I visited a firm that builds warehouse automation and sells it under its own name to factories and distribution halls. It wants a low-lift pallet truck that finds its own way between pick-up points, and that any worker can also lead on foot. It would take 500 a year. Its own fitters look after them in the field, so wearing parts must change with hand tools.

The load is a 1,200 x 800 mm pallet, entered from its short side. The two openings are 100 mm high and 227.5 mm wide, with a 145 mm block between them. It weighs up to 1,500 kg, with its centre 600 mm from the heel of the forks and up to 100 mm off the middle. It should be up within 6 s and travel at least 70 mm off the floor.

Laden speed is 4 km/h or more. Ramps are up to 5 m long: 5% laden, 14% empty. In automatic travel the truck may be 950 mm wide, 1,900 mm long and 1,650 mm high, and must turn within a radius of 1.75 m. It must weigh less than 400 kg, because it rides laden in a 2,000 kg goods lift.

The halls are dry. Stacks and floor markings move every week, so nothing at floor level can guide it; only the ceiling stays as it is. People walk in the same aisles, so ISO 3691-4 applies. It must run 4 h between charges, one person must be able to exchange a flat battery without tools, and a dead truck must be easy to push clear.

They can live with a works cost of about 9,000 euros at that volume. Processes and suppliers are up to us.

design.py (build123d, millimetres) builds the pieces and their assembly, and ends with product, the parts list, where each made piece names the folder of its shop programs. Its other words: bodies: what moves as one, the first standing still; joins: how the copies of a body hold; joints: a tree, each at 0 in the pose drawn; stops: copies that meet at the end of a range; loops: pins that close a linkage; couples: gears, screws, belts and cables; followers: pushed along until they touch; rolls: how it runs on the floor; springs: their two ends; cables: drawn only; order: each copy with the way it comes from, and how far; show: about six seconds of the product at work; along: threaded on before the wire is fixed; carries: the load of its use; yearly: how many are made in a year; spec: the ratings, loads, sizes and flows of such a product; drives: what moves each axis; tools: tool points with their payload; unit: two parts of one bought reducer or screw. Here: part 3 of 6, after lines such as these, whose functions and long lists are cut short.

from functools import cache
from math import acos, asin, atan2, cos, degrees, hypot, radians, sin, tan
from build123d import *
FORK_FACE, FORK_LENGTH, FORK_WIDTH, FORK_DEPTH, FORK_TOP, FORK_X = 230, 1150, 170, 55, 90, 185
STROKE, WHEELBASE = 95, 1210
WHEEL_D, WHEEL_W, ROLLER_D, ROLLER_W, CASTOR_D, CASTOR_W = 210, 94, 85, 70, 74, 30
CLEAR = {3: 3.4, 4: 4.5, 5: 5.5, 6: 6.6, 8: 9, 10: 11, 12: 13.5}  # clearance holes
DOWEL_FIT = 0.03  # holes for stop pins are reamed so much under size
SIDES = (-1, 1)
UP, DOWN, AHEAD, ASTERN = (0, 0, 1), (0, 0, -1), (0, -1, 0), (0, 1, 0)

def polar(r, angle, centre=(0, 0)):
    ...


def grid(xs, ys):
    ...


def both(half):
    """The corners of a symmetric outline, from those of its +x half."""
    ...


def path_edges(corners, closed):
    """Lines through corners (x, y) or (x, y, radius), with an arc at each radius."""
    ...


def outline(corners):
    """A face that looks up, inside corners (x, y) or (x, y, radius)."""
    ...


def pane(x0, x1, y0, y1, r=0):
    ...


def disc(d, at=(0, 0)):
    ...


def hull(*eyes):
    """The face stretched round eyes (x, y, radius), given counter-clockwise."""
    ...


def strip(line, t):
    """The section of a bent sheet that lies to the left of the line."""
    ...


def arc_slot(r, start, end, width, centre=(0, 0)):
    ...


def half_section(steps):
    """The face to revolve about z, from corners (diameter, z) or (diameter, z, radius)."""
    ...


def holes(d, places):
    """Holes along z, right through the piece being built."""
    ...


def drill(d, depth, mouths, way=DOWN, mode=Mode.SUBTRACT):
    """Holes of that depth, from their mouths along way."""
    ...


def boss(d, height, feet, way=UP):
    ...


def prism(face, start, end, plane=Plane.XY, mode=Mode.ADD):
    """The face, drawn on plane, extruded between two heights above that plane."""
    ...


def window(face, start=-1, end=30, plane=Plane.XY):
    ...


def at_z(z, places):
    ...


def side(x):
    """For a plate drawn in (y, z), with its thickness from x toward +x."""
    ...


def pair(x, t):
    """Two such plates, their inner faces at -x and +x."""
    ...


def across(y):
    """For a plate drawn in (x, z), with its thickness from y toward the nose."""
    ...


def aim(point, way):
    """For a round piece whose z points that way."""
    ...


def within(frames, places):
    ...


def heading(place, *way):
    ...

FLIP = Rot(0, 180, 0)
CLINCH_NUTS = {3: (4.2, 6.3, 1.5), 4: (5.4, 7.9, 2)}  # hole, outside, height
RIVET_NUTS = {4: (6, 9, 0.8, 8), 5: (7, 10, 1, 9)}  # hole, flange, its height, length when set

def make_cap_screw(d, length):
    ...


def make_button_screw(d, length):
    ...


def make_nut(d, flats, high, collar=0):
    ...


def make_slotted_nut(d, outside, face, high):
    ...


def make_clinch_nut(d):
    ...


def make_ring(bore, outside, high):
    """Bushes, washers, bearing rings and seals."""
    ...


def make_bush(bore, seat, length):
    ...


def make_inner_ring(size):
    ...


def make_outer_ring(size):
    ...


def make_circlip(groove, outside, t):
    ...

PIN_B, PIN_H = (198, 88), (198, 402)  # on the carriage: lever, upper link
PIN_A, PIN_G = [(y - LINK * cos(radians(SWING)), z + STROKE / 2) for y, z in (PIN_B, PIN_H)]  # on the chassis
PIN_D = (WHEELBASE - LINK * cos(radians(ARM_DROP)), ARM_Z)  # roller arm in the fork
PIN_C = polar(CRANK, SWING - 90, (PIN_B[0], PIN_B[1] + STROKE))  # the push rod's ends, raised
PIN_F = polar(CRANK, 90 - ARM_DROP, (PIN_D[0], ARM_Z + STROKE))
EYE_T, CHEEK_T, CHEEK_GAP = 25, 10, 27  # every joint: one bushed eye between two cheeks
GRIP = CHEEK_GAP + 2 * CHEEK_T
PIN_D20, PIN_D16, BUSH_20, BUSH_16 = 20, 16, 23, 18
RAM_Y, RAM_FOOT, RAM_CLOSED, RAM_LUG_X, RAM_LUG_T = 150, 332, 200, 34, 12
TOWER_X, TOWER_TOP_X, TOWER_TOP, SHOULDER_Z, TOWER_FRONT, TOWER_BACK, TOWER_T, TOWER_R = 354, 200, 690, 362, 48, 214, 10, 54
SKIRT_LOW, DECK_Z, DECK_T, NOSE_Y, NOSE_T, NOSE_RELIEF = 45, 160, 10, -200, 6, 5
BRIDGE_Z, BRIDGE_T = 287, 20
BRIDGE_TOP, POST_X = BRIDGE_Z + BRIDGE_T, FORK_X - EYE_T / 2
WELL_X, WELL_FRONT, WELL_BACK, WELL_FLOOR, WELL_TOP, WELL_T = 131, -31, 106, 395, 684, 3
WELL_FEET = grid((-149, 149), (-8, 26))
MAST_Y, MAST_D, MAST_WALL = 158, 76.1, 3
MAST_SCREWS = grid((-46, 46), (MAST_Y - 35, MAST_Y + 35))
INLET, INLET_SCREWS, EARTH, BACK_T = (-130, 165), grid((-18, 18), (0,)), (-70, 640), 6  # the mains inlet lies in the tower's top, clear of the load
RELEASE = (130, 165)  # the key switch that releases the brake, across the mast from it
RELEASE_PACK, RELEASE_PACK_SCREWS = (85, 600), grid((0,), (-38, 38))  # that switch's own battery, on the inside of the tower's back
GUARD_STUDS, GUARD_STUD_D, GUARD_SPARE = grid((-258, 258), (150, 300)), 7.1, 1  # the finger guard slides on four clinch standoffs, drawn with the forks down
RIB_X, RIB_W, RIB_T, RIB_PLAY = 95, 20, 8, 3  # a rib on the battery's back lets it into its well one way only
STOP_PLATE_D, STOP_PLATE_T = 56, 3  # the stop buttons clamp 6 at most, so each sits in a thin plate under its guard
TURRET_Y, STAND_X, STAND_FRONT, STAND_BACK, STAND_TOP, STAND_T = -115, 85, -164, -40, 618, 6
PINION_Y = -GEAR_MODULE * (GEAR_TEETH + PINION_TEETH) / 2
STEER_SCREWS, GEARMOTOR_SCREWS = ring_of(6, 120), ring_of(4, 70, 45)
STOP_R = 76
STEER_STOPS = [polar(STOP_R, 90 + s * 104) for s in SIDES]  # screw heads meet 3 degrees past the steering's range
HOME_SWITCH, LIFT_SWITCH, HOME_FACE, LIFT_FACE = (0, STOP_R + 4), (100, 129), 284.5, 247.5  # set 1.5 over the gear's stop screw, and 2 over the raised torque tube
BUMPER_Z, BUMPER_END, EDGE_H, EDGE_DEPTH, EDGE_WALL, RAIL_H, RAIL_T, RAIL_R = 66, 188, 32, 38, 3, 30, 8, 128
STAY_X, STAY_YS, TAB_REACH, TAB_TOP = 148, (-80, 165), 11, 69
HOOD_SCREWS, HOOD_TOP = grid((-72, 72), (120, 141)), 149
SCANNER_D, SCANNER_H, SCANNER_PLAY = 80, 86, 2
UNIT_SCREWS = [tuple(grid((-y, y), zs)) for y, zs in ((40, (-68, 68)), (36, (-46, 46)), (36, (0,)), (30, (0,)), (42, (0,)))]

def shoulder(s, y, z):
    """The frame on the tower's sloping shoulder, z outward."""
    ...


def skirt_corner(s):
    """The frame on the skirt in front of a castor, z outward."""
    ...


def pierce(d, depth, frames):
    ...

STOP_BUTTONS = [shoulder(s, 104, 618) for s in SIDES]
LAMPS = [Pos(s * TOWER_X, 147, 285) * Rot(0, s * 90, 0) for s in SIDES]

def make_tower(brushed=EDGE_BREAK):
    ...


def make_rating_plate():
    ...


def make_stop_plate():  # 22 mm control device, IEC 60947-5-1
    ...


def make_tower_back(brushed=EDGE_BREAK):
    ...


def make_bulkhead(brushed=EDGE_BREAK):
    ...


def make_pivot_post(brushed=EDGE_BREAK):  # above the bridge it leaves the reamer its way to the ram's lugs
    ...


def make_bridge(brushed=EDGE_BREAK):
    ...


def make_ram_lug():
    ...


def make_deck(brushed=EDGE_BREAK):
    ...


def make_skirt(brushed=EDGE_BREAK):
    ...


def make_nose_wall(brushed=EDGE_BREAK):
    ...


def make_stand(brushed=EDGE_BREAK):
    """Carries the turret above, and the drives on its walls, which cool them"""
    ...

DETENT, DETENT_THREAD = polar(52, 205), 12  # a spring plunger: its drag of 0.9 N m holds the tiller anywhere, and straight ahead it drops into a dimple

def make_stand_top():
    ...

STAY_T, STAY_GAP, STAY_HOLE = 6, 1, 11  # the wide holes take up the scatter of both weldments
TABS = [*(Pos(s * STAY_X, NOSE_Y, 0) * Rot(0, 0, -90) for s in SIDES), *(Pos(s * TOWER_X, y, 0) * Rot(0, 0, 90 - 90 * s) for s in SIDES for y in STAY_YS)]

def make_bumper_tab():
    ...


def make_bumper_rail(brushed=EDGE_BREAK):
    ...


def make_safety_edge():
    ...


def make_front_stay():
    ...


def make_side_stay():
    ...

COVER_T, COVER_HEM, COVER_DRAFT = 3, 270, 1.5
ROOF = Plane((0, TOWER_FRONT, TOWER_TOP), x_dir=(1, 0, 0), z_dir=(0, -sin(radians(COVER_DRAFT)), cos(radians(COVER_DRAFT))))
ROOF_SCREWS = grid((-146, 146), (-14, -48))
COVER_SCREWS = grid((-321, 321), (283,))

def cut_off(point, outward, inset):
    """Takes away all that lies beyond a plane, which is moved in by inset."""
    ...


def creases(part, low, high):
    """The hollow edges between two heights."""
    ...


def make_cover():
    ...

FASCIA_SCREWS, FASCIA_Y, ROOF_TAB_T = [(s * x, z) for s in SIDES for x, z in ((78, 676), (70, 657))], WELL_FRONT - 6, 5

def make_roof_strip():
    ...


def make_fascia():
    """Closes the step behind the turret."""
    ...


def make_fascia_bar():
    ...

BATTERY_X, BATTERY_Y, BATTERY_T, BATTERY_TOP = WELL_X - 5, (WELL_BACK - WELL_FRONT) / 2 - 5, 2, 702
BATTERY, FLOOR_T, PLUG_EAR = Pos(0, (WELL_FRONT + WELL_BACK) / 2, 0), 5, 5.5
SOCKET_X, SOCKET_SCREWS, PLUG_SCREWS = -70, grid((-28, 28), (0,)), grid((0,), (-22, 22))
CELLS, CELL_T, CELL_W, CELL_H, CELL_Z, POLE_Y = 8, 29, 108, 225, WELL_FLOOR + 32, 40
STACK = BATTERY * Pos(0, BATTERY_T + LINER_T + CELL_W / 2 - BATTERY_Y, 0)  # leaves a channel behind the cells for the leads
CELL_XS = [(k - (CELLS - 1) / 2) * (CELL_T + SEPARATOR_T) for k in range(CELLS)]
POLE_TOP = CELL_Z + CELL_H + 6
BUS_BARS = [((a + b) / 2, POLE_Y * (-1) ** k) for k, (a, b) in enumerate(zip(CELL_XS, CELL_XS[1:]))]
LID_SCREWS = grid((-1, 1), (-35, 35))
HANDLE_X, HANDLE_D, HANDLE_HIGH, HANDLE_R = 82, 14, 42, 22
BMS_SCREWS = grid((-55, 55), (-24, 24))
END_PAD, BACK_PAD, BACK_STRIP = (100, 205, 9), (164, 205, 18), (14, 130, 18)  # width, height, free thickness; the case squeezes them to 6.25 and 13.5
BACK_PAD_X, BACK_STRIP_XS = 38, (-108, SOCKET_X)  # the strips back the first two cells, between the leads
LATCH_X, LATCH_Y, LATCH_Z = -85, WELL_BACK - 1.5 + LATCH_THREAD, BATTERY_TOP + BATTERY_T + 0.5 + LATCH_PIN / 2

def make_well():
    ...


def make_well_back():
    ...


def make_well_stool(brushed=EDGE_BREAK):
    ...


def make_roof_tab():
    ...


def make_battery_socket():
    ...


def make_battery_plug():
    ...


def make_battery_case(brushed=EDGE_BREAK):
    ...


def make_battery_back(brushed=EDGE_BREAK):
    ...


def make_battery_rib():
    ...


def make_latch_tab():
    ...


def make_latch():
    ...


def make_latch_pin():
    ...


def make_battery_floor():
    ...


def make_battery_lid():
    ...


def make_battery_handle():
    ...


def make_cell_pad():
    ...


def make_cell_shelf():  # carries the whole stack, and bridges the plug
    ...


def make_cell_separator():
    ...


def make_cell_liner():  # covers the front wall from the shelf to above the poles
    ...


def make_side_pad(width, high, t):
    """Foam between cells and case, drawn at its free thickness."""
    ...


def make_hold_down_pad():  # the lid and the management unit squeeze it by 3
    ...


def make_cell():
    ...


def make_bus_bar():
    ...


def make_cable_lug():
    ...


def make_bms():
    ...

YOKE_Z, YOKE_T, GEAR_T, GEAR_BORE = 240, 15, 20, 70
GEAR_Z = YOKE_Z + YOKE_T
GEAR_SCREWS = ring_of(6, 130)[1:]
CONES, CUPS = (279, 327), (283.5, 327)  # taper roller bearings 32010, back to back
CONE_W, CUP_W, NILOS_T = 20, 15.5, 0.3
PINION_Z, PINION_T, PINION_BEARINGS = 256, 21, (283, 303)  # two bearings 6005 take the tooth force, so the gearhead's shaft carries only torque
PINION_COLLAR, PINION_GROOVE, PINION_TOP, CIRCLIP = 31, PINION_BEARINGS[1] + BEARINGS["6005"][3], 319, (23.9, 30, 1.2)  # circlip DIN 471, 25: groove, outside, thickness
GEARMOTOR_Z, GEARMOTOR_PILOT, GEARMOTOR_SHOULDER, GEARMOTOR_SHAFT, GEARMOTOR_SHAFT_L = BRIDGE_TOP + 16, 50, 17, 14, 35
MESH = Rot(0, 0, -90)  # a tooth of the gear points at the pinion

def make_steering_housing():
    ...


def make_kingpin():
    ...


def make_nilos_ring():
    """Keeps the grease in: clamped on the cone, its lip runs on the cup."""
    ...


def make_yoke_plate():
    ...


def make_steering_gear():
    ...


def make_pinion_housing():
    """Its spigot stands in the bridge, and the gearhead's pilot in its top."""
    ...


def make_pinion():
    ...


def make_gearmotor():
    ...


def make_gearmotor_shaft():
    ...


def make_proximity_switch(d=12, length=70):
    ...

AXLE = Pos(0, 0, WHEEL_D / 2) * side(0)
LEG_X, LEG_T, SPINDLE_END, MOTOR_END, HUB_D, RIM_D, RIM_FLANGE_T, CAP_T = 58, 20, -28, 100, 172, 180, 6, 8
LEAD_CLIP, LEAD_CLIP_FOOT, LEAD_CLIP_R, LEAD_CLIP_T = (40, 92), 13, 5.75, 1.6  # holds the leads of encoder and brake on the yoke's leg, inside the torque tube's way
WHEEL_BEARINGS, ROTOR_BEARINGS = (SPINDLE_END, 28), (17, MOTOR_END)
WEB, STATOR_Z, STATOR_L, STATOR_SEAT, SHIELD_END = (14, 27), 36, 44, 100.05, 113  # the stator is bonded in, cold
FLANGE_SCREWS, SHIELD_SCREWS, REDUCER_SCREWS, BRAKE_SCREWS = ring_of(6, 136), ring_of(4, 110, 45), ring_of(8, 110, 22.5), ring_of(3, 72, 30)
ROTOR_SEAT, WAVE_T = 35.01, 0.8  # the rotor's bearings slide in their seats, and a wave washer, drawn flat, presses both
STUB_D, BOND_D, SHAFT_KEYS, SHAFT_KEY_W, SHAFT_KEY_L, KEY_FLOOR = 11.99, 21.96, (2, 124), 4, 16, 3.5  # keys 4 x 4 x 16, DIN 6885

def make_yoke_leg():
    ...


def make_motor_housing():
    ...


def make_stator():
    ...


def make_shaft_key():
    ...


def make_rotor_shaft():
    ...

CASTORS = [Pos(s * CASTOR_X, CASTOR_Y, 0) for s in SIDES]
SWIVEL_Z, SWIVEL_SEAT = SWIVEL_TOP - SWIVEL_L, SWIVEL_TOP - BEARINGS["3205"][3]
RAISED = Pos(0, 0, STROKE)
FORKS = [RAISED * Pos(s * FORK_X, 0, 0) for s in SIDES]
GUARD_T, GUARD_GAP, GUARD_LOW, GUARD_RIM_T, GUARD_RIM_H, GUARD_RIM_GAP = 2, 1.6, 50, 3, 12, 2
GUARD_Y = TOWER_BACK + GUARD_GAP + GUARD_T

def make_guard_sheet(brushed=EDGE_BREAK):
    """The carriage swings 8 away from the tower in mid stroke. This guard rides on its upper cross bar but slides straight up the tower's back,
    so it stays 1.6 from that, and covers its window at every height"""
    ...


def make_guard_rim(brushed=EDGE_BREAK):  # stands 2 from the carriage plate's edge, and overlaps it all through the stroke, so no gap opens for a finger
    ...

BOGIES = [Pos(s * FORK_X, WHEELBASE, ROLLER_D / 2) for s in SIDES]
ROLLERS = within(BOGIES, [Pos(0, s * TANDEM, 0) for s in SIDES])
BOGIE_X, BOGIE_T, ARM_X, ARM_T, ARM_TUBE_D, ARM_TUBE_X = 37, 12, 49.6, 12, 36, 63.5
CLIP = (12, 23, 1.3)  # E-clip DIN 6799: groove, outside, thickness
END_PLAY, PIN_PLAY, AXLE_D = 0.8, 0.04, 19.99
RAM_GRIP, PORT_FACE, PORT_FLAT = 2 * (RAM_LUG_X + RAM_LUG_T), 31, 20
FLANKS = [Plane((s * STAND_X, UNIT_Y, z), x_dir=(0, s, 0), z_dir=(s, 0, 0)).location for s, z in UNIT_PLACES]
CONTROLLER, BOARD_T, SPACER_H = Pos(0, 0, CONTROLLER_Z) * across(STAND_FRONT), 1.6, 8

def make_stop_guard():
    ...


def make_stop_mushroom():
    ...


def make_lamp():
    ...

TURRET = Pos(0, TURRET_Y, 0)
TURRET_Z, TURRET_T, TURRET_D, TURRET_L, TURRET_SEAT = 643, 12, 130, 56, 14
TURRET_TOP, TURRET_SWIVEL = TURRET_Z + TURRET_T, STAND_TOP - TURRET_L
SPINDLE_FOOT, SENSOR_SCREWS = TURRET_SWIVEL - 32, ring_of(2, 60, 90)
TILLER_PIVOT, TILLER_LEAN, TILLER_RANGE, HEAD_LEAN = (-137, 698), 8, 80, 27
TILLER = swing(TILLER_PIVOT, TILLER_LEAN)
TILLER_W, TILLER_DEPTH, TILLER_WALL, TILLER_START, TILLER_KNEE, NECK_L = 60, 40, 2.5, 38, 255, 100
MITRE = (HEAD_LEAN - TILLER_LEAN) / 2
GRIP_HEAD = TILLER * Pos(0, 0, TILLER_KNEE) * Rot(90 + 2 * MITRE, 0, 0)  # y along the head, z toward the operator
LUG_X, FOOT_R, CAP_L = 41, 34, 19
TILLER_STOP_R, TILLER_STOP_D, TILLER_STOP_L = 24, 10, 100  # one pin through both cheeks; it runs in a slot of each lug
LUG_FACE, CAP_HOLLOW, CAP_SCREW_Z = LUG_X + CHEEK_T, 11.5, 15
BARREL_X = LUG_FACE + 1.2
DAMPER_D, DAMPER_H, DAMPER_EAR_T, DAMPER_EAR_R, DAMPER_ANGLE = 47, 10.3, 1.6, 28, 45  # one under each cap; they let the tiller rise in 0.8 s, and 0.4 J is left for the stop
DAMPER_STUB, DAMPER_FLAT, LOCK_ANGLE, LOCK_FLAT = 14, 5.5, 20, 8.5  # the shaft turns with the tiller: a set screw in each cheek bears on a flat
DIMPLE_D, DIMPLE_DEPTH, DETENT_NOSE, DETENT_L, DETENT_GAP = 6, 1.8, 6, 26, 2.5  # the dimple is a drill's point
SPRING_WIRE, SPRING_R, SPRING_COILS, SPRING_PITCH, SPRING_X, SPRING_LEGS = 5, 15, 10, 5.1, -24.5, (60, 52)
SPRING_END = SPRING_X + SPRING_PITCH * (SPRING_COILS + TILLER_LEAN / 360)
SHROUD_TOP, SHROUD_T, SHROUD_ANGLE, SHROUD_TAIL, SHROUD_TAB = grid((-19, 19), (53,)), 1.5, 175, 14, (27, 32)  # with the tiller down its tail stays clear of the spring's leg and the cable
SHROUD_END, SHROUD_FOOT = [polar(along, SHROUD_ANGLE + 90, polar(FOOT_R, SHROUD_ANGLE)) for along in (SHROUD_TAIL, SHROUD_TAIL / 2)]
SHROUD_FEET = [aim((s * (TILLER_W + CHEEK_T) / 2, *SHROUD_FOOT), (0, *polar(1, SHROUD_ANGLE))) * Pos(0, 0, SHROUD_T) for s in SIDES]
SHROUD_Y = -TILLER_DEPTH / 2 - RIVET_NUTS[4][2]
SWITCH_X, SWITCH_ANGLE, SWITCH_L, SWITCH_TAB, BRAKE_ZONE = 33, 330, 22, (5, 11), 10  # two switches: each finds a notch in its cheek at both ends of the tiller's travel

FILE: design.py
@cache
def make_tiller_cheek():
    with BuildPart() as p:
        prism(disc(2 * FOOT_R), 0, CHEEK_T)
        prism(outline([(-15, 0), (15, 0), (15, 72, 8), (-15, 72, 8)]), 0, CHEEK_T)
        prism(outline([(0, 0), polar(FOOT_R, SHROUD_ANGLE), SHROUD_END, polar(FOOT_R - 1, SHROUD_ANGLE + 30)]), 0, CHEEK_T)  # a flat for the shroud's lower screw
        drill(4, 9, [(*SHROUD_FOOT, CHEEK_T / 2)], (*polar(-1, SHROUD_ANGLE), 0))
        holes(PIN_D20, [(0, 0)])
        drill(6, FOOT_R, [(*polar(FOOT_R, LOCK_ANGLE), CHEEK_T / 2)], (*polar(-1, LOCK_ANGLE), 0))
        holes(TILLER_STOP_D - DOWEL_FIT, [(0, TILLER_STOP_R)])
        for seen in (SWITCH_ANGLE - TILLER_LEAN, SWITCH_ANGLE - TILLER_LEAN - TILLER_RANGE):  # notches for the angle switch
            window(arc_slot(FOOT_R + 1, seen - BRAKE_ZONE / 3, seen + BRAKE_ZONE / 3, 12))
    return p.part

def tiller_section():
    w, d = TILLER_W / 2, TILLER_DEPTH / 2
    return pane(-w, w, -d, d, 2 * TILLER_WALL) - pane(TILLER_WALL - w, w - TILLER_WALL, TILLER_WALL - d, d - TILLER_WALL, TILLER_WALL)


@cache
def make_tiller_arm():
    with BuildPart() as p:
        prism(tiller_section().face(), TILLER_START, TILLER_KNEE + 20)
        cut_off((0, 0, TILLER_KNEE), (0, -sin(radians(MITRE)), cos(radians(MITRE))), 0)
        drill(RIVET_NUTS[4][0], 4, [(x, -TILLER_DEPTH / 2, z) for x, z in SHROUD_TOP], ASTERN)
    return p.part


NECK_SCREWS = grid((-16, 16), (32,))
NECK_REAR_SCREWS = grid((-16, 16), (32, 85))


@cache
def make_tiller_neck():
    with BuildPart() as p:
        prism(tiller_section().face(), -20, NECK_L)
        cut_off((0, 0, 0), (0, -sin(radians(MITRE)), -cos(radians(MITRE))), 0)
        drill(RIVET_NUTS[5][0], 4, [(x, -TILLER_DEPTH / 2, z) for x, z in NECK_SCREWS], ASTERN)
        drill(RIVET_NUTS[5][0], 4, [(x, TILLER_DEPTH / 2, z) for x, z in NECK_REAR_SCREWS], AHEAD)
    return p.part


@cache
def make_shroud():
    """Wraps the front of the tiller's foot."""
    y, a, b = SHROUD_Y, 138, SHROUD_ANGLE
    knee = (y, (FOOT_R - y * cos(radians(a))) / sin(radians(a)), 3.5)
    elbow = (*polar(FOOT_R / cos(radians((b - a) / 2)), (a + b) / 2), FOOT_R)
    x, (half, shoulder) = TILLER_W / 2 + CHEEK_T, SHROUD_TAB
    with BuildPart() as p:
        prism(strip([SHROUD_END, elbow, knee, (y, 62)], SHROUD_T), -x, x, Plane.YZ)
        prism(outline(both([(x, -FOOT_R), (x, shoulder), (half, shoulder, 10), (half, 62, 5)])), 0, 2 * FOOT_R, Plane.XZ, Mode.INTERSECT)
        drill(CLEAR[4], 3, [(u, y + 0.5, z) for u, z in SHROUD_TOP], AHEAD)
        pierce(CLEAR[4], SHROUD_T + 1, SHROUD_FEET)
    return p.part


@cache
def make_tiller_spring():
    """Drawn along its axis; the first leg lies in the arm, the second in the turret's disc."""
    with BuildPart() as p:
        revolve(Plane.XZ * pane(SPRING_R - SPRING_WIRE / 2, SPRING_R + SPRING_WIRE / 2, SPRING_X - SPRING_WIRE / 2, SPRING_END + SPRING_WIRE / 2, 2.4))
        boss(SPRING_WIRE - 0.02, SPRING_LEGS[0], [(SPRING_R, 0, SPRING_X)], ASTERN)
        boss(SPRING_WIRE - 0.02, SPRING_LEGS[1], [(*polar(SPRING_R, -TILLER_LEAN), SPRING_END)], (*polar(1, -90 - TILLER_LEAN), 0))
    return p.part


# ---------------------------------------------------------------- tiller head: two moulded shells, parted in the plane of the grips
SHELL_WALL, SHELL_HIGH, GRIP_D, THROTTLE_Y, THROTTLE_X, THROTTLE_L, NECK_X, NECK_END = 3, 26, 29, 205, 42.5, 48, 42, 240
GRIP_END, THROTTLE_RANGE, WING_ANGLE = THROTTLE_X + THROTTLE_L + 0.5, 18, 66
THROTTLE_SHAFT, THROTTLE_SHAFT_X = 10, GRIP_END + 8  # it stands still and carries the tips of the grips, so a pull on them does not load the throttles
TIE_D, TIE_R, TIE_X = 4, 15.5, THROTTLE_X + THROTTLE_L - 3  # a rod ties both throttles to the sensor's lever
GRIP_LINE = [(75, 47), (190, 57, 34), (193, 160, 34), (120, THROTTLE_Y, 34), (GRIP_END - 3, THROTTLE_Y)]
SHELL_SCREWS, HUMP_SCREWS = grid((-80, 80), (75, 140)), grid((-31, 31), (174,))
GRIP_SCREWS = [(s * x, y) for s in SIDES for x, y in ((191.5, 108), (138, 194))]
TILLER_BOARD_Y, TILLER_BOARD_W, TILLER_BOARD_H, TILLER_BOARD_Z = 140, 84, 56, 14
TILLER_BOARD_SCREWS, THROTTLE_SCREWS = grid((-37, 37), (-23, 23)), grid((-22, 22), (THROTTLE_Y + 11,))
KEY_Y, KEY_HIGH, HUMP_SLOPE, SCREW_SEAT = 80, 45, 7, 3
SHELL_LOW, SHELL_GATE_X, GATE_RELIEF, GATE_ROOM = 12, 37, 8, 0.8  # each shell's rim is relieved over the other's gate, so that what is left of it can't hold the seam open
SHUT_DRAFT = 5  # the flanks of openings in a wall lean so far, since the mould's halves shut on each other there
KEY = Pos(0, KEY_Y, KEY_HIGH) * Rot(-HUMP_SLOPE, 0, 0)
THUMB_BUTTONS = grid((-60, 60), (92, 122))  # lift, lower, horn, mode
GRIP_DOWELS = [(s * x, y) for s in SIDES for x, y in ((135, 52), (168, 175.5))]  # they keep the halves of a grip from sliding on each other
BELLY_RIBS, BELLY_TONGUE = (-22, 22), 7
REAR = FLIP


def pad(corners, high, draft, edge, inset, slope=None):
    """A drafted, round-edged mound on the parting plane."""
    face = outline(corners)
    with BuildPart() as mound:
        extrude(Face(face.outer_wire().offset_2d(-inset)) if inset else face, high - inset, dir=UP, taper=draft)
        if slope:
            cut_off(slope.position, heading(slope, *UP), inset)
        fillet(mound.faces().sort_by(Axis.Z)[-1].edges(), edge - inset)
    return mound.part


@cache
def shell_body(front, inset):
    with BuildPart() as grip:
        path = Pos(0, 0, -0.6) * Wire(path_edges(GRIP_LINE, False))
        sweep(Plane(path @ 0, z_dir=path % 0) * disc(GRIP_D - 2 * inset), path)
        cut_off((0, 0, 0), DOWN, 0)
        window(outline([(70, -1), (GRIP_END + inset, -1), (GRIP_END + inset + 1, 20), (70, 20)]), -THROTTLE_Y - 20, -THROTTLE_Y + 20, Plane.XZ)
    with BuildPart() as body:
        add(pad(both([(46, SHELL_LOW, 14), (99, 28, 16), (99, 152, 20), (50, 176, 14)]), SHELL_HIGH, 4, 8, inset))
        add(pad([(x, y, 10) for x, y in both([(NECK_X, 130), (NECK_X, NECK_END)])], SHELL_HIGH + 2, 2, 7, inset))
        add([grip.part, grip.part.mirror(Plane.YZ)])
        fillet(creases(body.part, 0, KEY_HIGH), SHELL_WALL / 2 + inset)
        if front:
            add(pad(both([(69, 46, 20), (47, 179, 18)]), 52, 6, 9, inset, KEY))
            fillet(creases(body.part, 0, KEY_HIGH), SHELL_WALL / 2 + inset)
    return body.part


def cone(d, z0, z1, places, draft=1, mode=Mode.ADD):
    """Bosses and core pins: d across at z0, widening toward z1."""
    wide = d + 2 * abs(z1 - z0) * tan(radians(draft))
    for x, y in places:
        add(Solid.make_cone(d / 2, wide / 2, abs(z1 - z0), Plane((x, y, z0), z_dir=UP if z1 > z0 else DOWN)), mode=mode)


def notch(middle, width, high):
    """An opening in a moulded rim, width across at its end."""
    return Pos(middle, 0) * outline(both([(width / 2 + (high + 1) * tan(radians(SHUT_DRAFT)), -1), (width / 2, high)]))


@cache
def neck_openings():
    """The ways through a shell's upper end, for the throttles' shaft and tie, the belly switch and the belly button's tongues."""
    stop = TIE_R * sin(radians(THROTTLE_RANGE)) + TIE_D / 2
    with BuildPart() as ways:
        boss(THROTTLE_SHAFT + 0.1, 2 * THROTTLE_SHAFT_X, [(THROTTLE_SHAFT_X, THROTTLE_Y, 0)], (-1, 0, 0))
        prism(notch(THROTTLE_Y - TIE_R + 0.4, 6.4, stop), -NECK_X - 3, NECK_X + 3, Plane.YZ)  # its end stops the throttles
        boss(12.3, 10, [(0, NECK_END + 3, 0)], AHEAD)
        for x in BELLY_RIBS:
            prism(notch(x, 2.4, BELLY_TONGUE + 0.4), -NECK_END - 3, 5 - NECK_END, Plane.XZ)
    return ways.part


def shell_hollow(front):
    """Opens a shell for the neck, the throttles' shaft and tie and the belly button, and sets the seats on the neck and the dowels' bosses."""
    add(shell_body(front, 0))
    add(shell_body(front, SHELL_WALL), mode=Mode.SUBTRACT)
    w, d = TILLER_W / 2 + 0.3, TILLER_DEPTH / 2 + 0.3
    window(outline(both([(w + 0.4, -1), (w, d, 5)])), -22, -5, Plane.XZ)
    add(neck_openings(), mode=Mode.SUBTRACT)
    window(notch(-SHELL_GATE_X, GATE_RELIEF, GATE_ROOM), -SHELL_LOW - 2 * SHELL_WALL, 1 - SHELL_LOW, Plane.XZ)
    cone(4, 0, 12, grid((-THROTTLE_SHAFT_X - 2.5, THROTTLE_SHAFT_X + 2.5), (THROTTLE_Y,)))
    cone(11, TILLER_DEPTH / 2 + RIVET_NUTS[5][2], SHELL_HIGH - 1, NECK_SCREWS if front else NECK_REAR_SCREWS)
    cone(8.5, 0, 12, GRIP_DOWELS)
    drill(4.6 if front else 4, 10.5, at_z(0, GRIP_DOWELS), UP)


@cache
def make_front_shell():
    with BuildPart() as p:
        shell_hollow(True)
        cone(11, 0, SHELL_HIGH - 1, SHELL_SCREWS)
        cone(10, 0, 12, GRIP_SCREWS)
        for x, y in HUMP_SCREWS:
            add(Solid.make_cone(5.5, 6.2, KEY_HIGH, Plane((x, y, 0))) & shell_body(True, SHELL_WALL / 2))
        cone(7.2, SCREW_SEAT, SHELL_HIGH + 1, SHELL_SCREWS, mode=Mode.SUBTRACT)
        cone(7.2, SCREW_SEAT, KEY_HIGH, HUMP_SCREWS, mode=Mode.SUBTRACT)
        cone(6, SCREW_SEAT, 16, GRIP_SCREWS, mode=Mode.SUBTRACT)
        holes(3.9, [*SHELL_SCREWS, *HUMP_SCREWS])
        holes(3.3, GRIP_SCREWS)
        holes(CLEAR[5], NECK_SCREWS)
        drill(19.8, 12, [(0, KEY_Y - 0.2, KEY_HIGH + 4)])
    return p.part


@cache
def make_rear_shell():
    board = [(x, TILLER_BOARD_Y + y) for x, y in TILLER_BOARD_SCREWS]
    with BuildPart() as p:
        shell_hollow(False)
        cone(7, 0, SHELL_HIGH - 1, SHELL_SCREWS, 0.5)
        cone(7, 0, SHELL_HIGH + 1, HUMP_SCREWS, 0.5)
        cone(6.5, 0, 12, GRIP_SCREWS)
        cone(6.5, TILLER_BOARD_Z, SHELL_HIGH - 1, board)
        cone(6.5, 10, SHELL_HIGH + 1, THROTTLE_SCREWS)
        cone(2.9, 0, SHELL_HIGH - 2.5, [*SHELL_SCREWS, *HUMP_SCREWS], -0.5, Mode.SUBTRACT)
        drill(2.4, 9, at_z(0, GRIP_SCREWS), UP)
        drill(2.4, 9, at_z(TILLER_BOARD_Z, board), UP)
        cone(2.4, 10, SHELL_HIGH - 1, THROTTLE_SCREWS, -0.5, Mode.SUBTRACT)
        holes(CLEAR[5], NECK_REAR_SCREWS)
        holes(12.3, THUMB_BUTTONS)
    return p.part


@cache
def throttle_body(inset):
    with BuildPart() as body:
        extrude(hull((0, 0, 23 - inset), (24, 0, 9 - inset)), THROTTLE_L - inset, taper=2)
        fillet(body.faces().sort_by(Axis.Z)[-1].edges(), 5 - inset)
    return body.part


@cache
def make_throttle():
    """Turns on the shaft. It has a socket for the tie on each side, so one mould serves both hands."""
    hub, mouth, sockets = THROTTLE_L - 20, THROTTLE_L - 9, [polar(TIE_R, s * (180 - WING_ANGLE)) for s in SIDES]
    with BuildPart() as p:
        add(throttle_body(0))
        add(throttle_body(2.5), mode=Mode.SUBTRACT)
        cone(THROTTLE_SHAFT + 4.5, hub, THROTTLE_L - 1, [(0, 0)])
        for x, y in sockets:
            add(Solid.make_cone(4.5, 4.7, THROTTLE_L - mouth, Plane((x, y, mouth))) & throttle_body(1.5))
        cone(THROTTLE_SHAFT + 0.2, THROTTLE_L, hub, [(0, 0)], 0.5, Mode.SUBTRACT)
        drill(TIE_D + 0.1, TIE_X - THROTTLE_X - mouth, at_z(mouth, sockets), UP)
    return p.part


@cache
def make_throttle_shaft():
    with BuildPart() as p:
        prism(disc(THROTTLE_SHAFT), -THROTTLE_SHAFT_X, THROTTLE_SHAFT_X)
        chamfer(p.edges().filter_by(GeomType.CIRCLE), 0.5)
    return p.part


@cache
def make_throttle_tie():
    with BuildPart() as p:
        prism(disc(TIE_D), -TIE_X, TIE_X)
        chamfer(p.edges().filter_by(GeomType.CIRCLE), 0.4)
    return p.part


@cache
def make_throttle_sensor():
    with BuildPart() as p:
        prism(pane(-27, 27, -3, 15, 3), -10, -7.5)
        prism(pane(-14, 14, -11, 11, 2), -10, 11)
        drill(14.1, 28, [(14, 0, 0)], (-1, 0, 0))
        holes(3.3, [(x, y - THROTTLE_Y) for x, y in THROTTLE_SCREWS])
    return p.part


@cache
def make_throttle_rotor():
    with BuildPart() as p:
        prism(disc(14), 0, 35)
        prism(hull((0, 0, 7), (-TIE_R, 0, 4)), 0, 4)
        holes(THROTTLE_SHAFT + 0.5, [(0, 0)])
        holes(TIE_D + 0.05, [(-TIE_R, 0)])
    return p.part


BELLY_Y, BELLY_HIGH, BELLY_WALL, BELLY_TRAVEL, PLUNGER_END = 233, 50, 2.5, 3, 272


@cache
def belly_body(inset):
    return pad([(x, y, 14) for x, y in both([(48, -35), (48, 35)])], BELLY_HIGH, 3, 13, inset, Pos(0, 0, BELLY_HIGH - 4) * Rot(5, 0, 0))


@cache
def make_belly_button():
    with BuildPart() as p:
        add(belly_body(0))
        add(belly_body(BELLY_WALL), mode=Mode.SUBTRACT)
        stop = Plane.XY.offset(NECK_END - BELLY_Y + BELLY_TRAVEL)
        for x in BELLY_RIBS:  # the ribs land on the head and spare the switch; their tongues guide the button
            add(extrude(stop * pane(x - 0.9, x + 0.9, -40, 40), BELLY_HIGH, taper=-0.5, mode=Mode.PRIVATE) & belly_body(1.5))
            extrude(stop * pane(x - 0.9, x + 0.9, -BELLY_TONGUE, BELLY_TONGUE), stop.origin.Z, dir=DOWN, taper=0.5)
        cone(9.5, 28, BELLY_HIGH - 5, [(0, 0)])
        fillet(creases(p.part, stop.origin.Z + 1, BELLY_HIGH), BELLY_WALL / 2)
        cone(6.05, PLUNGER_END - BELLY_Y, 28, [(0, 0)], 0.5, Mode.SUBTRACT)
        cone(4.5, 28, BELLY_HIGH - 6.5, [(0, 0)], -0.5, Mode.SUBTRACT)
    return p.part


@cache
def make_belly_switch():
    with BuildPart() as p:
        revolve(half_section([(0, -17), (18, -17), (18, -3.3), (12, -3.3), (12, 11), (6.15, 11), (6.15, -11), (0, -11)]))
    return p.part


@cache
def make_key_switch():
    with BuildPart() as p:
        revolve(half_section([(0, -20), (19, -20), (19, 0), (28, 0), (26, 6), (0, 6)]))
    return p.part


@cache
def make_key():
    with BuildPart() as p:
        prism(outline([(-4, 6), (4, 6), (4, 14), (12, 20, 4), (12, 40, 9), (-12, 40, 9), (-12, 20, 4), (-4, 14)]), -1.2, 1.2, Plane.YZ)
        drill(5, 4, [(2, 0, 33)], (-1, 0, 0))
    return p.part


@cache
def make_thumb_button():
    with BuildPart() as p:
        revolve(half_section([(0, -16), (12, -16), (12, 0), (19, 0), (18, 3), (13, 3), (12, 6), (0, 6)]))
    return p.part


@cache
def make_tiller_board():
    with BuildPart() as p:
        prism(pane(-TILLER_BOARD_W / 2, TILLER_BOARD_W / 2, -TILLER_BOARD_H / 2, TILLER_BOARD_H / 2, 3), 0, BOARD_T)
        holes(3.2, TILLER_BOARD_SCREWS)
    return p.part


# ---------------------------------------------------------------- mast and navigation head
MAST = Pos(0, MAST_Y, 0)
MAST_FOOT_T, NAV_LOW, NAV_TOP, NAV_X, NAV_Y, NAV_T = 8, 1200, 1426, 90, 57, 2
CAP_BACK = 75
CAP_CORNERS = both([(92, -76, 12), (117, -48, 12), (117, CAP_BACK, 12)])
CAP_SCREWS, CAP_HIGH, CAP_WALL, CAP_RECESS = grid((-101, 101), (-34, 58)), 46, 2.5, 1
CAMERA_Y, CAMERA_SCREWS, AERIAL = -12, grid((-16, 16), (0,)), (56, 0)
DOOR_SCREWS, COMPUTER_SCREWS = grid((-79, 79), (NAV_LOW + 20, NAV_TOP - 20)), grid((-50, 50), (1245, 1365))
KEYPAD_Z, KEYPAD_SCREWS, KEY_PITCH = 1294, grid((-40, 40), (-77, 77)), (22.5, 25.5)
KEYPAD = MAST * Pos(0, 0, KEYPAD_Z) * side(NAV_X)
LIDAR_W, LIDAR_H, LIDAR_TILT, TILT_R = 50, 36, 25, 16
BRACKET_Z, BRACKET_REACH, BRACKET_T, BRACKET_SCREWS = 1370, 62, 3, grid((54,), (-17, 17))
TOP_LIDAR = MAST * Pos(0, -NAV_Y - BRACKET_REACH, BRACKET_Z) * Rot(LIDAR_TILT, 0, 0) * Pos(0, 0, -LIDAR_H / 2)
HOOD_X, HOOD_BASE, HOOD_REACH, HOOD_LOW, HOOD_T = 33, 57, 64, 110, 3
HOOD, SCANNER_Y, SCANNER_SCREWS = Pos(0, NOSE_Y, HOOD_TOP), -20, grid((-20, 20), (-12, -46))


@cache
def make_mast():
    with BuildPart() as p:
        prism(disc(MAST_D), TOWER_TOP + MAST_FOOT_T, NAV_LOW)
        holes(MAST_D - 2 * MAST_WALL, [(0, 0)])
    return p.part


@cache
def make_mast_foot():
    with BuildPart() as p:
        prism(pane(-62, 62, -49, 49, 12), 0, MAST_FOOT_T)
        holes(50, [(0, 0)])
        holes(CLEAR[10], [(x, y - MAST_Y) for x, y in MAST_SCREWS])
    return p.part


@cache
def make_head_floor():
    with BuildPart() as p:
        prism(pane(NAV_T - NAV_X, NAV_X - NAV_T, NAV_T - NAV_Y, NAV_Y - NAV_T, 2), 0, 5)
        holes(50, [(0, 0)])
    return p.part


@cache
def make_head_box():
    with BuildPart() as p:
        prism(strip(both([(NAV_X - 20, NAV_Y), (NAV_X, NAV_Y, 4), (NAV_X, -NAV_Y, 4)])[::-1], NAV_T), NAV_LOW, NAV_TOP)
        drill(CLINCH_NUTS[4][0], NAV_T, [(x, NAV_Y, z) for x, z in DOOR_SCREWS], AHEAD)
        window(pane(-34, 34, KEYPAD_Z - 68, KEYPAD_Z + 68, 3), NAV_X - 3, NAV_X + 1, Plane.YZ)
        drill(CLINCH_NUTS[3][0], NAV_T, [(NAV_X, y, KEYPAD_Z + z) for y, z in KEYPAD_SCREWS], (-1, 0, 0))
        drill(CLINCH_NUTS[4][0], NAV_T, [(s * x, -NAV_Y, BRACKET_Z + z) for x, z in BRACKET_SCREWS for s in SIDES], ASTERN)
        drill(12, NAV_T, [(0, -NAV_Y, BRACKET_Z)], ASTERN)  # lidar cable
        window(pane(26, 42, 1406, 1416, 3), NAV_Y - 3, NAV_Y + 1, Plane.XZ)  # vent
    return p.part


@cache
def make_head_lid():
    with BuildPart() as p:
        prism(outline(CAP_CORNERS), 0, NAV_T)
        holes(3.9, CAP_SCREWS)
        holes(22, [(0, CAMERA_Y)])
        holes(CLEAR[3], [(x, y + CAMERA_Y) for x, y in CAMERA_SCREWS])
        window(pane(-GATE_RELIEF, GATE_RELIEF, CAP_BACK - CAP_WALL - 1, CAP_BACK + 2, 1))  # room for what is left of the cap's gate
        holes(12, [AERIAL])  # for the aerial's lead
    return p.part


@cache
def make_head_door():
    with BuildPart() as p:
        prism(pane(4 - NAV_X, NAV_X - 4, NAV_LOW + 2, NAV_TOP - 2, 5), 0, NAV_T)
        holes(CLEAR[4], [*DOOR_SCREWS, *COMPUTER_SCREWS])
    return p.part


@cache
def cap_body(inset):
    with BuildPart() as body:
        add(pad(CAP_CORNERS, 33, 11, 5.5, inset))
        add(pad(both([(84, -58, 26), (98, 62, 26)]), CAP_HIGH, 14, 12, inset))
        fillet(creases(body.part, 0, CAP_HIGH), CAP_WALL / 2 + inset)
        extrude(Plane.XY.offset(CAP_HIGH - CAP_RECESS - inset) * pane(-46 - inset, 46 + inset, -33 - inset, 33 + inset, 8 + inset), 2 * CAP_RECESS, taper=-20, mode=Mode.SUBTRACT)
    return body.part


@cache
def make_cap():
    with BuildPart() as p:
        add(cap_body(0))
        add(cap_body(CAP_WALL), mode=Mode.SUBTRACT)
        cone(7, 0, 31.5, CAP_SCREWS, 0.5)
        cone(2.9, 0, 30.5, CAP_SCREWS, -0.5, Mode.SUBTRACT)
        holes(38, [(0, CAMERA_Y)])
    return p.part


@cache
def make_camera_window():
    with BuildPart() as p:
        prism(disc(50), 0, 2)
    return p.part


@cache
def make_camera():
    with BuildPart() as p:
        prism(pane(-21, 21, -21, 21, 3), -28, 0)
        boss(20, 40, [(0, 0, 0)])
        drill(3, 8, at_z(0, CAMERA_SCREWS))
    return p.part


@cache
def make_aerial():  # a flat dipole, stuck under the plastic cap's roof, 42 above the steel lid
    with BuildPart() as p:
        prism(pane(-5, 5, -23, 23, 1), -1, 0)
        prism(pane(-2, 2, -3, 3), -3, -1)  # its lead is soldered on here
    return p.part


@cache
def make_computer():
    with BuildPart() as p:
        prism(pane(-60, 60, 1232, 1378, 5), 0, 34)
        drill(4, 10, at_z(0, COMPUTER_SCREWS), UP)
    return p.part


@cache
def make_keypad():
    with BuildPart() as p:
        prism(pane(-47, 47, -84, 84, 3), 0, 2)
        prism(pane(-33, 33, -67, 67, 3), -16, 0)
        holes(CLEAR[3], KEYPAD_SCREWS)
    return p.part


@cache
def make_keys(across_keys, down_keys):
    (w, h), places = KEY_PITCH, grid([k - (across_keys - 1) / 2 for k in range(across_keys)], [k - (down_keys - 1) / 2 for k in range(down_keys)])
    with BuildPart() as p:
        prism(pane(-across_keys * w / 2 + 0.5, across_keys * w / 2 - 0.5, -down_keys * h / 2 + 0.5, down_keys * h / 2 - 0.5, 2), 0, 0.6)
        for i, j in places:
            prism(pane((i - 0.44) * w, (i + 0.44) * w, (j - 0.44) * h, (j + 0.44) * h, 2), 0.6, 3)
    return p.part


@cache
def make_lidar():
    w = LIDAR_W / 2
    with BuildPart() as p:
        prism(pane(-w, w, -w, w, 4), 0, LIDAR_H)
        revolve(half_section([(0, LIDAR_H), (44, LIDAR_H), (42, LIDAR_H + 34, 3), (0, LIDAR_H + 34)]))
        for s in SIDES:
            drill(5, 8, [(s * w, y, LIDAR_H / 2) for y in (0, TILT_R)], (-s, 0, 0))
    return p.part


@cache
def make_grommet(hole, wall, bore=4.5, lip=5):
    with BuildPart() as p:
        revolve(half_section([(bore, 2), (hole + lip, 2, 1), (hole + lip, 0), (hole, 0), (hole, -wall), (hole + 1.5, -wall), (hole, -wall - 2), (bore, -wall - 2)]))
    return p.part


@cache
def make_lidar_bracket():
    x = LIDAR_W / 2
    with BuildPart() as p:
        prism(strip([(66, 0), (x, 0, 6), (x, -BRACKET_REACH - 24)], BRACKET_T), -30, 30)
        prism(outline([(1, 30), (-16, 30), (-BRACKET_REACH - 24, 17, 6), (-BRACKET_REACH - 24, -17, 6), (-16, -30), (1, -30)]), 0, 70, Plane.YZ, Mode.INTERSECT)
        drill(CLEAR[4], BRACKET_T, [(u, 0, z) for u, z in BRACKET_SCREWS], AHEAD)
        drill(CLEAR[5], BRACKET_T, [(x, -BRACKET_REACH, 0)], (1, 0, 0))
        window(arc_slot(TILT_R, -LIDAR_TILT, LIDAR_TILT, CLEAR[5], (-BRACKET_REACH, 0)), x, x + BRACKET_T, Plane.YZ)  # the second screw locks the tilt
    return p.part


@cache
def make_lidar_hood():
    with BuildPart() as p:
        prism(strip(both([(83, -HOOD_T), (HOOD_BASE, -HOOD_T, 3), (HOOD_X, -HOOD_REACH, 6)])[::-1], HOOD_T), HOOD_LOW, HOOD_TOP)
        drill(CLEAR[6], HOOD_T, [(x, 0, z) for x, z in HOOD_SCREWS], AHEAD)
    return p.part


@cache
def make_hood_top():
    with BuildPart() as p:
        prism(outline(both([(HOOD_BASE, 0), (HOOD_BASE, -HOOD_T), (HOOD_X, -HOOD_REACH, 6)])), 0, HOOD_T)
        holes(CLEAR[4], SCANNER_SCREWS)
    return p.part


@cache
def make_safety_scanner():
    """Hangs from the hood's top, and scans between hood and bumper."""
    r, body = SCANNER_D / 2, HOOD_LOW - HOOD_TOP
    with BuildPart() as p:
        revolve(half_section([(0, body), (SCANNER_D - 4, body), (SCANNER_D - 16, 9 - SCANNER_H), (SCANNER_D - 16, -SCANNER_H, 3), (0, -SCANNER_H)]))
        prism(outline(both([(r, r, 4), (r, -r, r)])), body, 0)
        drill(4, 8, [(x, y - SCANNER_Y, 0) for x, y in SCANNER_SCREWS])
    return p.part


# ---------------------------------------------------------------- where the copies go
def on(frame, places, z=0):
    return [frame * Pos(x, y, z) for x, y in places]


def under(frame, places, z=0):
    return [place * FLIP for place in on(frame, places, z)]


def stacked(frames, heights):
    return within(frames, [Pos(0, 0, z) for z in heights])


def pin_place(x, point, s, grip=GRIP, clip_mouth=UP):
    """A headed pin that goes in from the truck's middle, on side s."""
    return Plane((x - s * grip / 2, *point), x_dir=clip_mouth, z_dir=(-s, 0, 0)).location


def clip_place(pin, grip=GRIP):
    return pin * Pos(0, 0, -grip - END_PLAY - CLIP[2] - 0.025)


def on_tiller_axle(x, angle):
    """A frame on each side that looks outward, with its x at that angle."""
    return [Plane((s * x, *TILLER_PIVOT), x_dir=(0, *polar(1, angle)), z_dir=(s, 0, 0)).location for s in SIDES]


def raised(point):
    return point[0], point[1] + STROKE


HERE = Location()
RAM_TOP = (RAM_Y, RAM_FOOT + RAM_CLOSED + STROKE)
LINK_PINS = [pin_place(s * FORK_X, point, s) for s in SIDES for point in (PIN_A, raised(PIN_B), PIN_G, raised(PIN_H))]
ROD_PINS = [pin_place(s * FORK_X, point, s, GRIP, ASTERN) for s in SIDES for point in (PIN_C, PIN_F)]
RAM_PINS = [pin_place(0, point, 1, RAM_GRIP, ASTERN) for point in ((RAM_Y, RAM_FOOT), RAM_TOP)]
FRAME_BUSHES = [Pos(0, *point) * place for place in pair(POST_X, EYE_T) for point in (PIN_A, raised(PIN_B), PIN_G, raised(PIN_H))]
ARM_PIVOTS = [fork * Pos(0, *PIN_D) for fork in FORKS]
JOURNALS = within(BOGIES, [aim((s * (BOGIE_X + BOGIE_T), 0, 0), (s, 0, 0)) for s in SIDES])
ROLLER_BEARINGS = within(ROLLERS, pair(ROLLER_W / 2 - 14, 14))
CASTOR_BEARINGS = stacked(CASTORS, [SWIVEL_SEAT])
TURRET_BEARINGS = stacked([TURRET], (TURRET_SWIVEL + 2, STAND_TOP - TURRET_SEAT))
PINION = Pos(0, PINION_Y, 0)
GEARMOTOR, CLIP_PLACE = PINION * Pos(0, 0, GEARMOTOR_Z), AXLE * Pos(*LEAD_CLIP, LEG_X + LEG_T)
GUARD = RAISED * across(GUARD_Y)
RELEASE_SWITCH, DETENT_PLACE = Pos(*RELEASE, TOWER_TOP), TURRET * Pos(*DETENT, TURRET_Z - DETENT_GAP)
SOCKET = BATTERY * Pos(SOCKET_X, 0, WELL_FLOOR)
POLES = grid(CELL_XS, (-POLE_Y, POLE_Y))
END_POLES = [(CELL_XS[0], -POLE_Y), (CELL_XS[-1], -POLE_Y)]
FLANK_SCREWS = [place for frame, screws in zip(FLANKS, UNIT_SCREWS) for place in on(frame, screws, 5)]
MAINS, EARTH_LUG = Pos(*INLET, TOWER_TOP), across(TOWER_BACK - BACK_T) * Pos(*EARTH) * Rot(0, 0, 90)
RELEASE_BATTERY = across(TOWER_BACK - BACK_T) * Pos(*RELEASE_PACK)
LATCH = aim((LATCH_X, LATCH_Y, LATCH_Z), ASTERN)
TILLER_AXLE = Pos(0, *TILLER_PIVOT)
BARREL_CAPS = [aim((s * BARREL_X, *TILLER_PIVOT), (s, 0, 0)) for s in SIDES]
DAMPERS, TILLER_SHAFT = on_tiller_axle(LUG_FACE, DAMPER_ANGLE), TILLER * side(0) * Rot(0, 0, LOCK_ANGLE)
THROTTLE = GRIP_HEAD * Pos(0, THROTTLE_Y, 0)
SWIVEL_ROTOR, THROTTLE_ROTOR = TURRET * Pos(0, 0, SPINDLE_FOOT), THROTTLE * side(-21)
BELLY_SWITCH, TILLER_BOARD = GRIP_HEAD * Pos(0, NECK_END, 0) * Rot(-90, 0, 0), GRIP_HEAD * Pos(0, TILLER_BOARD_Y, -TILLER_BOARD_Z)
NECK_PLACES = [*on(GRIP_HEAD, NECK_SCREWS), *on(GRIP_HEAD * REAR, NECK_REAR_SCREWS)]
THUMBS = on(GRIP_HEAD * REAR, THUMB_BUTTONS, SHELL_HIGH)
NAV_LID, DOOR = MAST * Pos(0, 0, NAV_TOP), across(MAST_Y + NAV_Y)
AERIAL_PLACE = NAV_LID * Pos(*AERIAL, NAV_T + CAP_HIGH - CAP_WALL)
BRACKETS = [MAST * Pos(0, -NAV_Y, BRACKET_Z) * turn for turn in (FLIP, HERE)]
KEY_FACE = KEYPAD * Pos(0, 0, 2)

if __name__ == "__main__":
    assembly = Compound(children=[
        Pos(0, 0, BRIDGE_Z) * make_bridge(),  # Bridge-1
        *[p * make_pivot_post() for p in pair(POST_X, EYE_T)],  # Pivot post
        *[p * make_ram_lug() for p in pair(RAM_LUG_X, RAM_LUG_T)],  # Ram lug

        HERE * make_stand(),  # Stand-1
        TURRET * Pos(0, 0, STAND_TOP) * make_stand_top(),  # Stand top-1
        *[p * make_bulkhead() for p in (Rot(0, 0, 180) * across(-TOWER_FRONT), across(TOWER_FRONT + TOWER_T))],  # Bulkhead
        HERE * make_tower(),  # Tower-1
        across(TOWER_BACK) * make_tower_back(),  # Tower back-1
        *[p * make_stop_plate() for p in stacked(STOP_BUTTONS, [-STOP_PLATE_T])],  # Stop plate
        Pos(LATCH_X, 0, LATCH_Z) * across(LATCH_Y) * make_latch_tab(),  # Latch tab-1
        shoulder(-1, 132, 482) * make_rating_plate(),  # Rating plate-1
        Pos(0, 0, DECK_Z - DECK_T) * make_deck(),  # Deck-1
        HERE * make_nose_wall(),  # Nose wall-1
        HERE * make_skirt(),  # Skirt-1
        *[p * make_bumper_tab() for p in stacked(TABS, [TAB_TOP - 10])],  # Bumper tab
        *[p * make_bush(PIN_D20, BUSH_20, EYE_T) for p in FRAME_BUSHES],  # Frame bush
        *[skirt_corner(s) * make_button_screw(8, 8) for s in SIDES],  # Blanking screw
        GUARD * make_guard_sheet(),  # Guard sheet-1
        RAISED * across(GUARD_Y + GUARD_RIM_H) * make_guard_rim(),  # Guard rim-1
        *[p * make_ring(5, GUARD_STUD_D, 10) for p in on(GUARD, GUARD_STUDS)],  # Guard standoff
        *[p * make_ring(8.4, 16, GUARD_GAP) for p in on(GUARD, GUARD_STUDS, GUARD_T)],  # Guard slide washer
        *[p * make_ring(5.3, 15, 1.2) for p in on(GUARD, GUARD_STUDS, 10)],  # Guard keeper washer
        *[p * make_button_screw(5, 8) for p in on(GUARD, GUARD_STUDS, 11.2)],  # Guard screw
        HERE * make_bumper_rail(),  # Bumper rail-1
        Pos(0, 0, BUMPER_Z) * make_safety_edge(),  # Safety edge-1
        *[p * make_front_stay() for p in stacked(TABS[:2], [TAB_TOP])],  # Front stay
        *[Pos(s * TOWER_X, sum(STAY_YS) / 2, TAB_TOP) * Rot(0, 0, 90 - 90 * s) * make_side_stay() for s in SIDES],  # Side stay
        *[p * Pos(TAB_REACH, 0, TAB_TOP + STAY_T) * make_ring(8.4, 16, 1.6) for p in TABS],  # Bumper washer
        *[p * Pos(TAB_REACH, 0, TAB_TOP + STAY_T + 1.6) * make_button_screw(8, 16) for p in TABS],  # Bumper screw
        *[p * make_stop_guard() for p in STOP_BUTTONS],  # Stop button guard
        *[p * make_stop_mushroom() for p in STOP_BUTTONS],  # Emergency stop button
        *[p * FLIP * make_slotted_nut(22, 30, 28, 6) for p in stacked(STOP_BUTTONS, [-STOP_PLATE_T])],  # Stop button ring
        *[p * make_lamp() for p in LAMPS],  # Side lamp
        *[p * FLIP * make_nut(16, 22, 6) for p in stacked(LAMPS, [-TOWER_T])],  # Lamp nut
        HERE * make_cover(),  # Cover-1
        *[aim((x, TOWER_FRONT - COVER_T - 1.6, z), AHEAD) * make_button_screw(6, 12) for x, z in COVER_SCREWS],  # Cover screw
        *[aim((x, TOWER_FRONT - COVER_T, z), AHEAD) * make_ring(6.4, 12, 1.6) for x, z in COVER_SCREWS],  # Cover washer
        *[p * make_roof_strip() for p in on(ROOF.location, [(x, 0) for x, _ in ROOF_SCREWS[::2]])],  # Roof strip
        *[p * make_roof_tab() for p in on(ROOF.location, [(x, 0) for x, _ in ROOF_SCREWS[::2]], -COVER_T - ROOF_TAB_T)],  # Roof tab
        *[p * make_button_screw(5, 10) for p in on(ROOF.location, ROOF_SCREWS, 2)],  # Roof screw
        HERE * make_fascia(),  # Fascia-1
        across(WELL_FRONT) * make_fascia_bar(),  # Fascia bar-1
        *[aim((x, FASCIA_Y - 2, z), AHEAD) * make_button_screw(6, 8) for x, z in FASCIA_SCREWS],  # Fascia screw
        HERE * make_well_stool(),  # Well stool-1
        HERE * make_well(),  # Battery well-1
        across(WELL_BACK) * make_well_back(),  # Well back-1
        *[p * make_cap_screw(8, 20) for p in on(HERE, WELL_FEET, BRIDGE_TOP + WELL_T)],  # Well screw
        SOCKET * make_battery_socket(),  # Battery socket-1
        *[p * make_clinch_nut(4) for p in on(SOCKET, SOCKET_SCREWS)],  # Socket nut
        *[p * make_cap_screw(4, 10) for p in under(SOCKET, SOCKET_SCREWS, -WELL_T - 4)],  # Socket screw
        BATTERY * Pos(0, 0, WELL_FLOOR) * make_battery_floor(),  # Battery floor-1
        BATTERY * make_battery_case(),  # Battery case-1
        BATTERY * across(BATTERY_Y) * make_battery_back(),  # Battery back-1
        BATTERY * Pos(RIB_X, 0) * across(BATTERY_Y + RIB_T) * make_battery_rib(),  # Battery rib-1
        LATCH * make_latch(),  # Battery latch-1
        LATCH * make_latch_pin(),  # Battery latch pin-1
        SOCKET * Pos(0, 0, FLOOR_T) * make_battery_plug(),  # Battery plug-1
        *[p * make_cap_screw(4, 10) for p in on(SOCKET, PLUG_SCREWS, FLOOR_T + PLUG_EAR)],  # Plug screw
        BATTERY * Pos(0, 0, WELL_FLOOR + FLOOR_T) * make_cell_pad(),  # Cell pad-1
        STACK * make_cell_shelf(),  # Cell shelf-1
        STACK * across(-CELL_W / 2) * make_cell_liner(),  # Cell liner-1
        *[STACK * side(x + CELL_T / 2) * make_cell_separator() for x in CELL_XS[:-1]],  # Cell separator
        *[STACK * p * make_side_pad(*END_PAD) for p in pair(BATTERY_X - BATTERY_T - END_PAD[2], END_PAD[2])],  # End pad
        BATTERY * Pos(BACK_PAD_X, 0) * across(BATTERY_Y - BATTERY_T) * make_side_pad(*BACK_PAD),  # Back pad-1
        *[BATTERY * Pos(x, 0) * across(BATTERY_Y - BATTERY_T) * make_side_pad(*BACK_STRIP) for x in BACK_STRIP_XS],  # Back strip
        STACK * across(0) * make_hold_down_pad(),  # Hold-down pad-1
        *[STACK * Pos(x, 0, CELL_Z) * make_cell() for x in CELL_XS],  # Cell
        *[p * make_bus_bar() for p in on(STACK, BUS_BARS, POLE_TOP)],  # Bus bar
        *[p * make_cable_lug() for p in on(STACK, END_POLES, POLE_TOP)],  # Cable lug
        *[p * make_cap_screw(5, 8) for p in on(STACK, POLES, POLE_TOP + 2)],  # Pole screw
        BATTERY * make_battery_lid(),  # Battery lid-1
        BATTERY * Pos(0, 0, BATTERY_TOP) * make_bms(),  # Battery management unit-1
        *[p * make_button_screw(3, 8) for p in on(BATTERY, BMS_SCREWS, BATTERY_TOP + 2)],  # Management unit screw
        BATTERY * Pos(0, 0, BATTERY_TOP + 2) * make_battery_handle(),  # Battery handle-1
        *[p * make_button_screw(6, 10) for p in under(BATTERY, grid((-HANDLE_X, HANDLE_X), (0,)), BATTERY_TOP)],  # Handle screw
        *[BATTERY * aim((s * (BATTERY_X + BATTERY_T + 0.3), y, BATTERY_TOP - 10), (s, 0, 0)) * make_button_screw(4, 8) for s, y in LID_SCREWS],  # Lid screw
        *[BATTERY * aim((s * (BATTERY_X - BATTERY_T), y, BATTERY_TOP - 10), (-s, 0, 0)) * make_clinch_nut(4) for s, y in LID_SCREWS],  # Lid nut
        HERE * make_steering_housing(),  # Steering housing-1
        *[p * make_cap_screw(10, 30) for p in on(HERE, STEER_SCREWS, BRIDGE_TOP + 12)],  # Steering housing screw
        *[Pos(0, 0, z) * make_ring(64.1, 80, CUP_W) for z in CUPS],  # Steering bearing cup
        *[Pos(0, 0, z) * make_ring(50, 64, CONE_W) for z in CONES],  # Steering bearing cone
        *[p * make_nilos_ring() for p in (Pos(0, 0, CONES[0]), Pos(0, 0, CONES[1] + CONE_W) * FLIP)],  # Nilos ring
        Pos(0, 0, CONES[1] + CONE_W + NILOS_T) * make_slotted_nut(50, 70, 62, 14),  # Kingpin locknut-1
        HERE * make_kingpin(),  # Kingpin-1
        Pos(0, 0, YOKE_Z) * make_yoke_plate(),  # Yoke plate-1
        AXLE * Pos(0, 0, LEG_X) * make_yoke_leg(),  # Yoke leg-1
        Pos(0, 0, GEAR_Z) * MESH * make_steering_gear(),  # Steering gear-1
        *[p * make_cap_screw(8, 30) for p in under(HERE, GEAR_SCREWS, YOKE_Z)],  # Gear screw
        Pos(0, STOP_R, GEAR_Z + GEAR_T) * make_cap_screw(8, 16),  # Gear stop screw-1
        *[p * make_cap_screw(10, 16) for p in under(HERE, STEER_STOPS, BRIDGE_Z)],  # Steering stop screw
        GEARMOTOR * make_gearmotor(),  # Steering motor-1
        GEARMOTOR * MESH * make_gearmotor_shaft(),  # Steering motor shaft-1
        *[p * make_cap_screw(5, 45) for p in under(PINION, GEARMOTOR_SCREWS, BRIDGE_Z)],  # Steering motor screw
        PINION * make_pinion_housing(),  # Pinion housing-1
        PINION * MESH * make_pinion(),  # Steering pinion-1
        *[p * make_inner_ring("6005") for p in stacked([PINION], PINION_BEARINGS)],  # Pinion bearing inner
        *[p * make_outer_ring("6005") for p in stacked([PINION], PINION_BEARINGS)],  # Pinion bearing outer
        PINION * Pos(0, 0, PINION_GROOVE + 0.05) * make_circlip(*CIRCLIP),  # Pinion circlip-1
        *[p * make_proximity_switch() for p in (Pos(*HOME_SWITCH, HOME_FACE), Pos(*LIFT_SWITCH, LIFT_FACE))],  # Proximity switch
        *[p * make_nut(12, 18, 6) for p in (Pos(*HOME_SWITCH, BRIDGE_TOP), Pos(*LIFT_SWITCH, BRIDGE_Z) * FLIP)],  # Proximity switch nut
        AXLE * make_motor_housing(),  # Motor housing-1
        *[p * make_cap_screw(8, 30) for p in on(AXLE, FLANGE_SCREWS, LEG_X + LEG_T)],  # Motor flange screw
        AXLE * Pos(0, 0, STATOR_Z) * make_stator(),  # Traction stator-1
        AXLE * Pos(0, 0, STATOR_Z + 4) * make_ring(22, 60, STATOR_L - 8),  # Traction rotor-1
        AXLE * make_rotor_shaft(),  # Rotor shaft-1
        *[p * make_inner_ring("6003") for p in stacked([AXLE], ROTOR_BEARINGS)],  # Rotor bearing inner
        *[p * make_outer_ring("6003") for p in stacked([AXLE], ROTOR_BEARINGS)],  # Rotor bearing outer
        *[p * make_shaft_key() for p in stacked([AXLE], SHAFT_KEYS)],  # Shaft key
        AXLE * Pos(0, 0, MOTOR_END + 10 + WAVE_T - 0.4) * make_ring(29, 34.8, 0.4),  # Wave washer-1
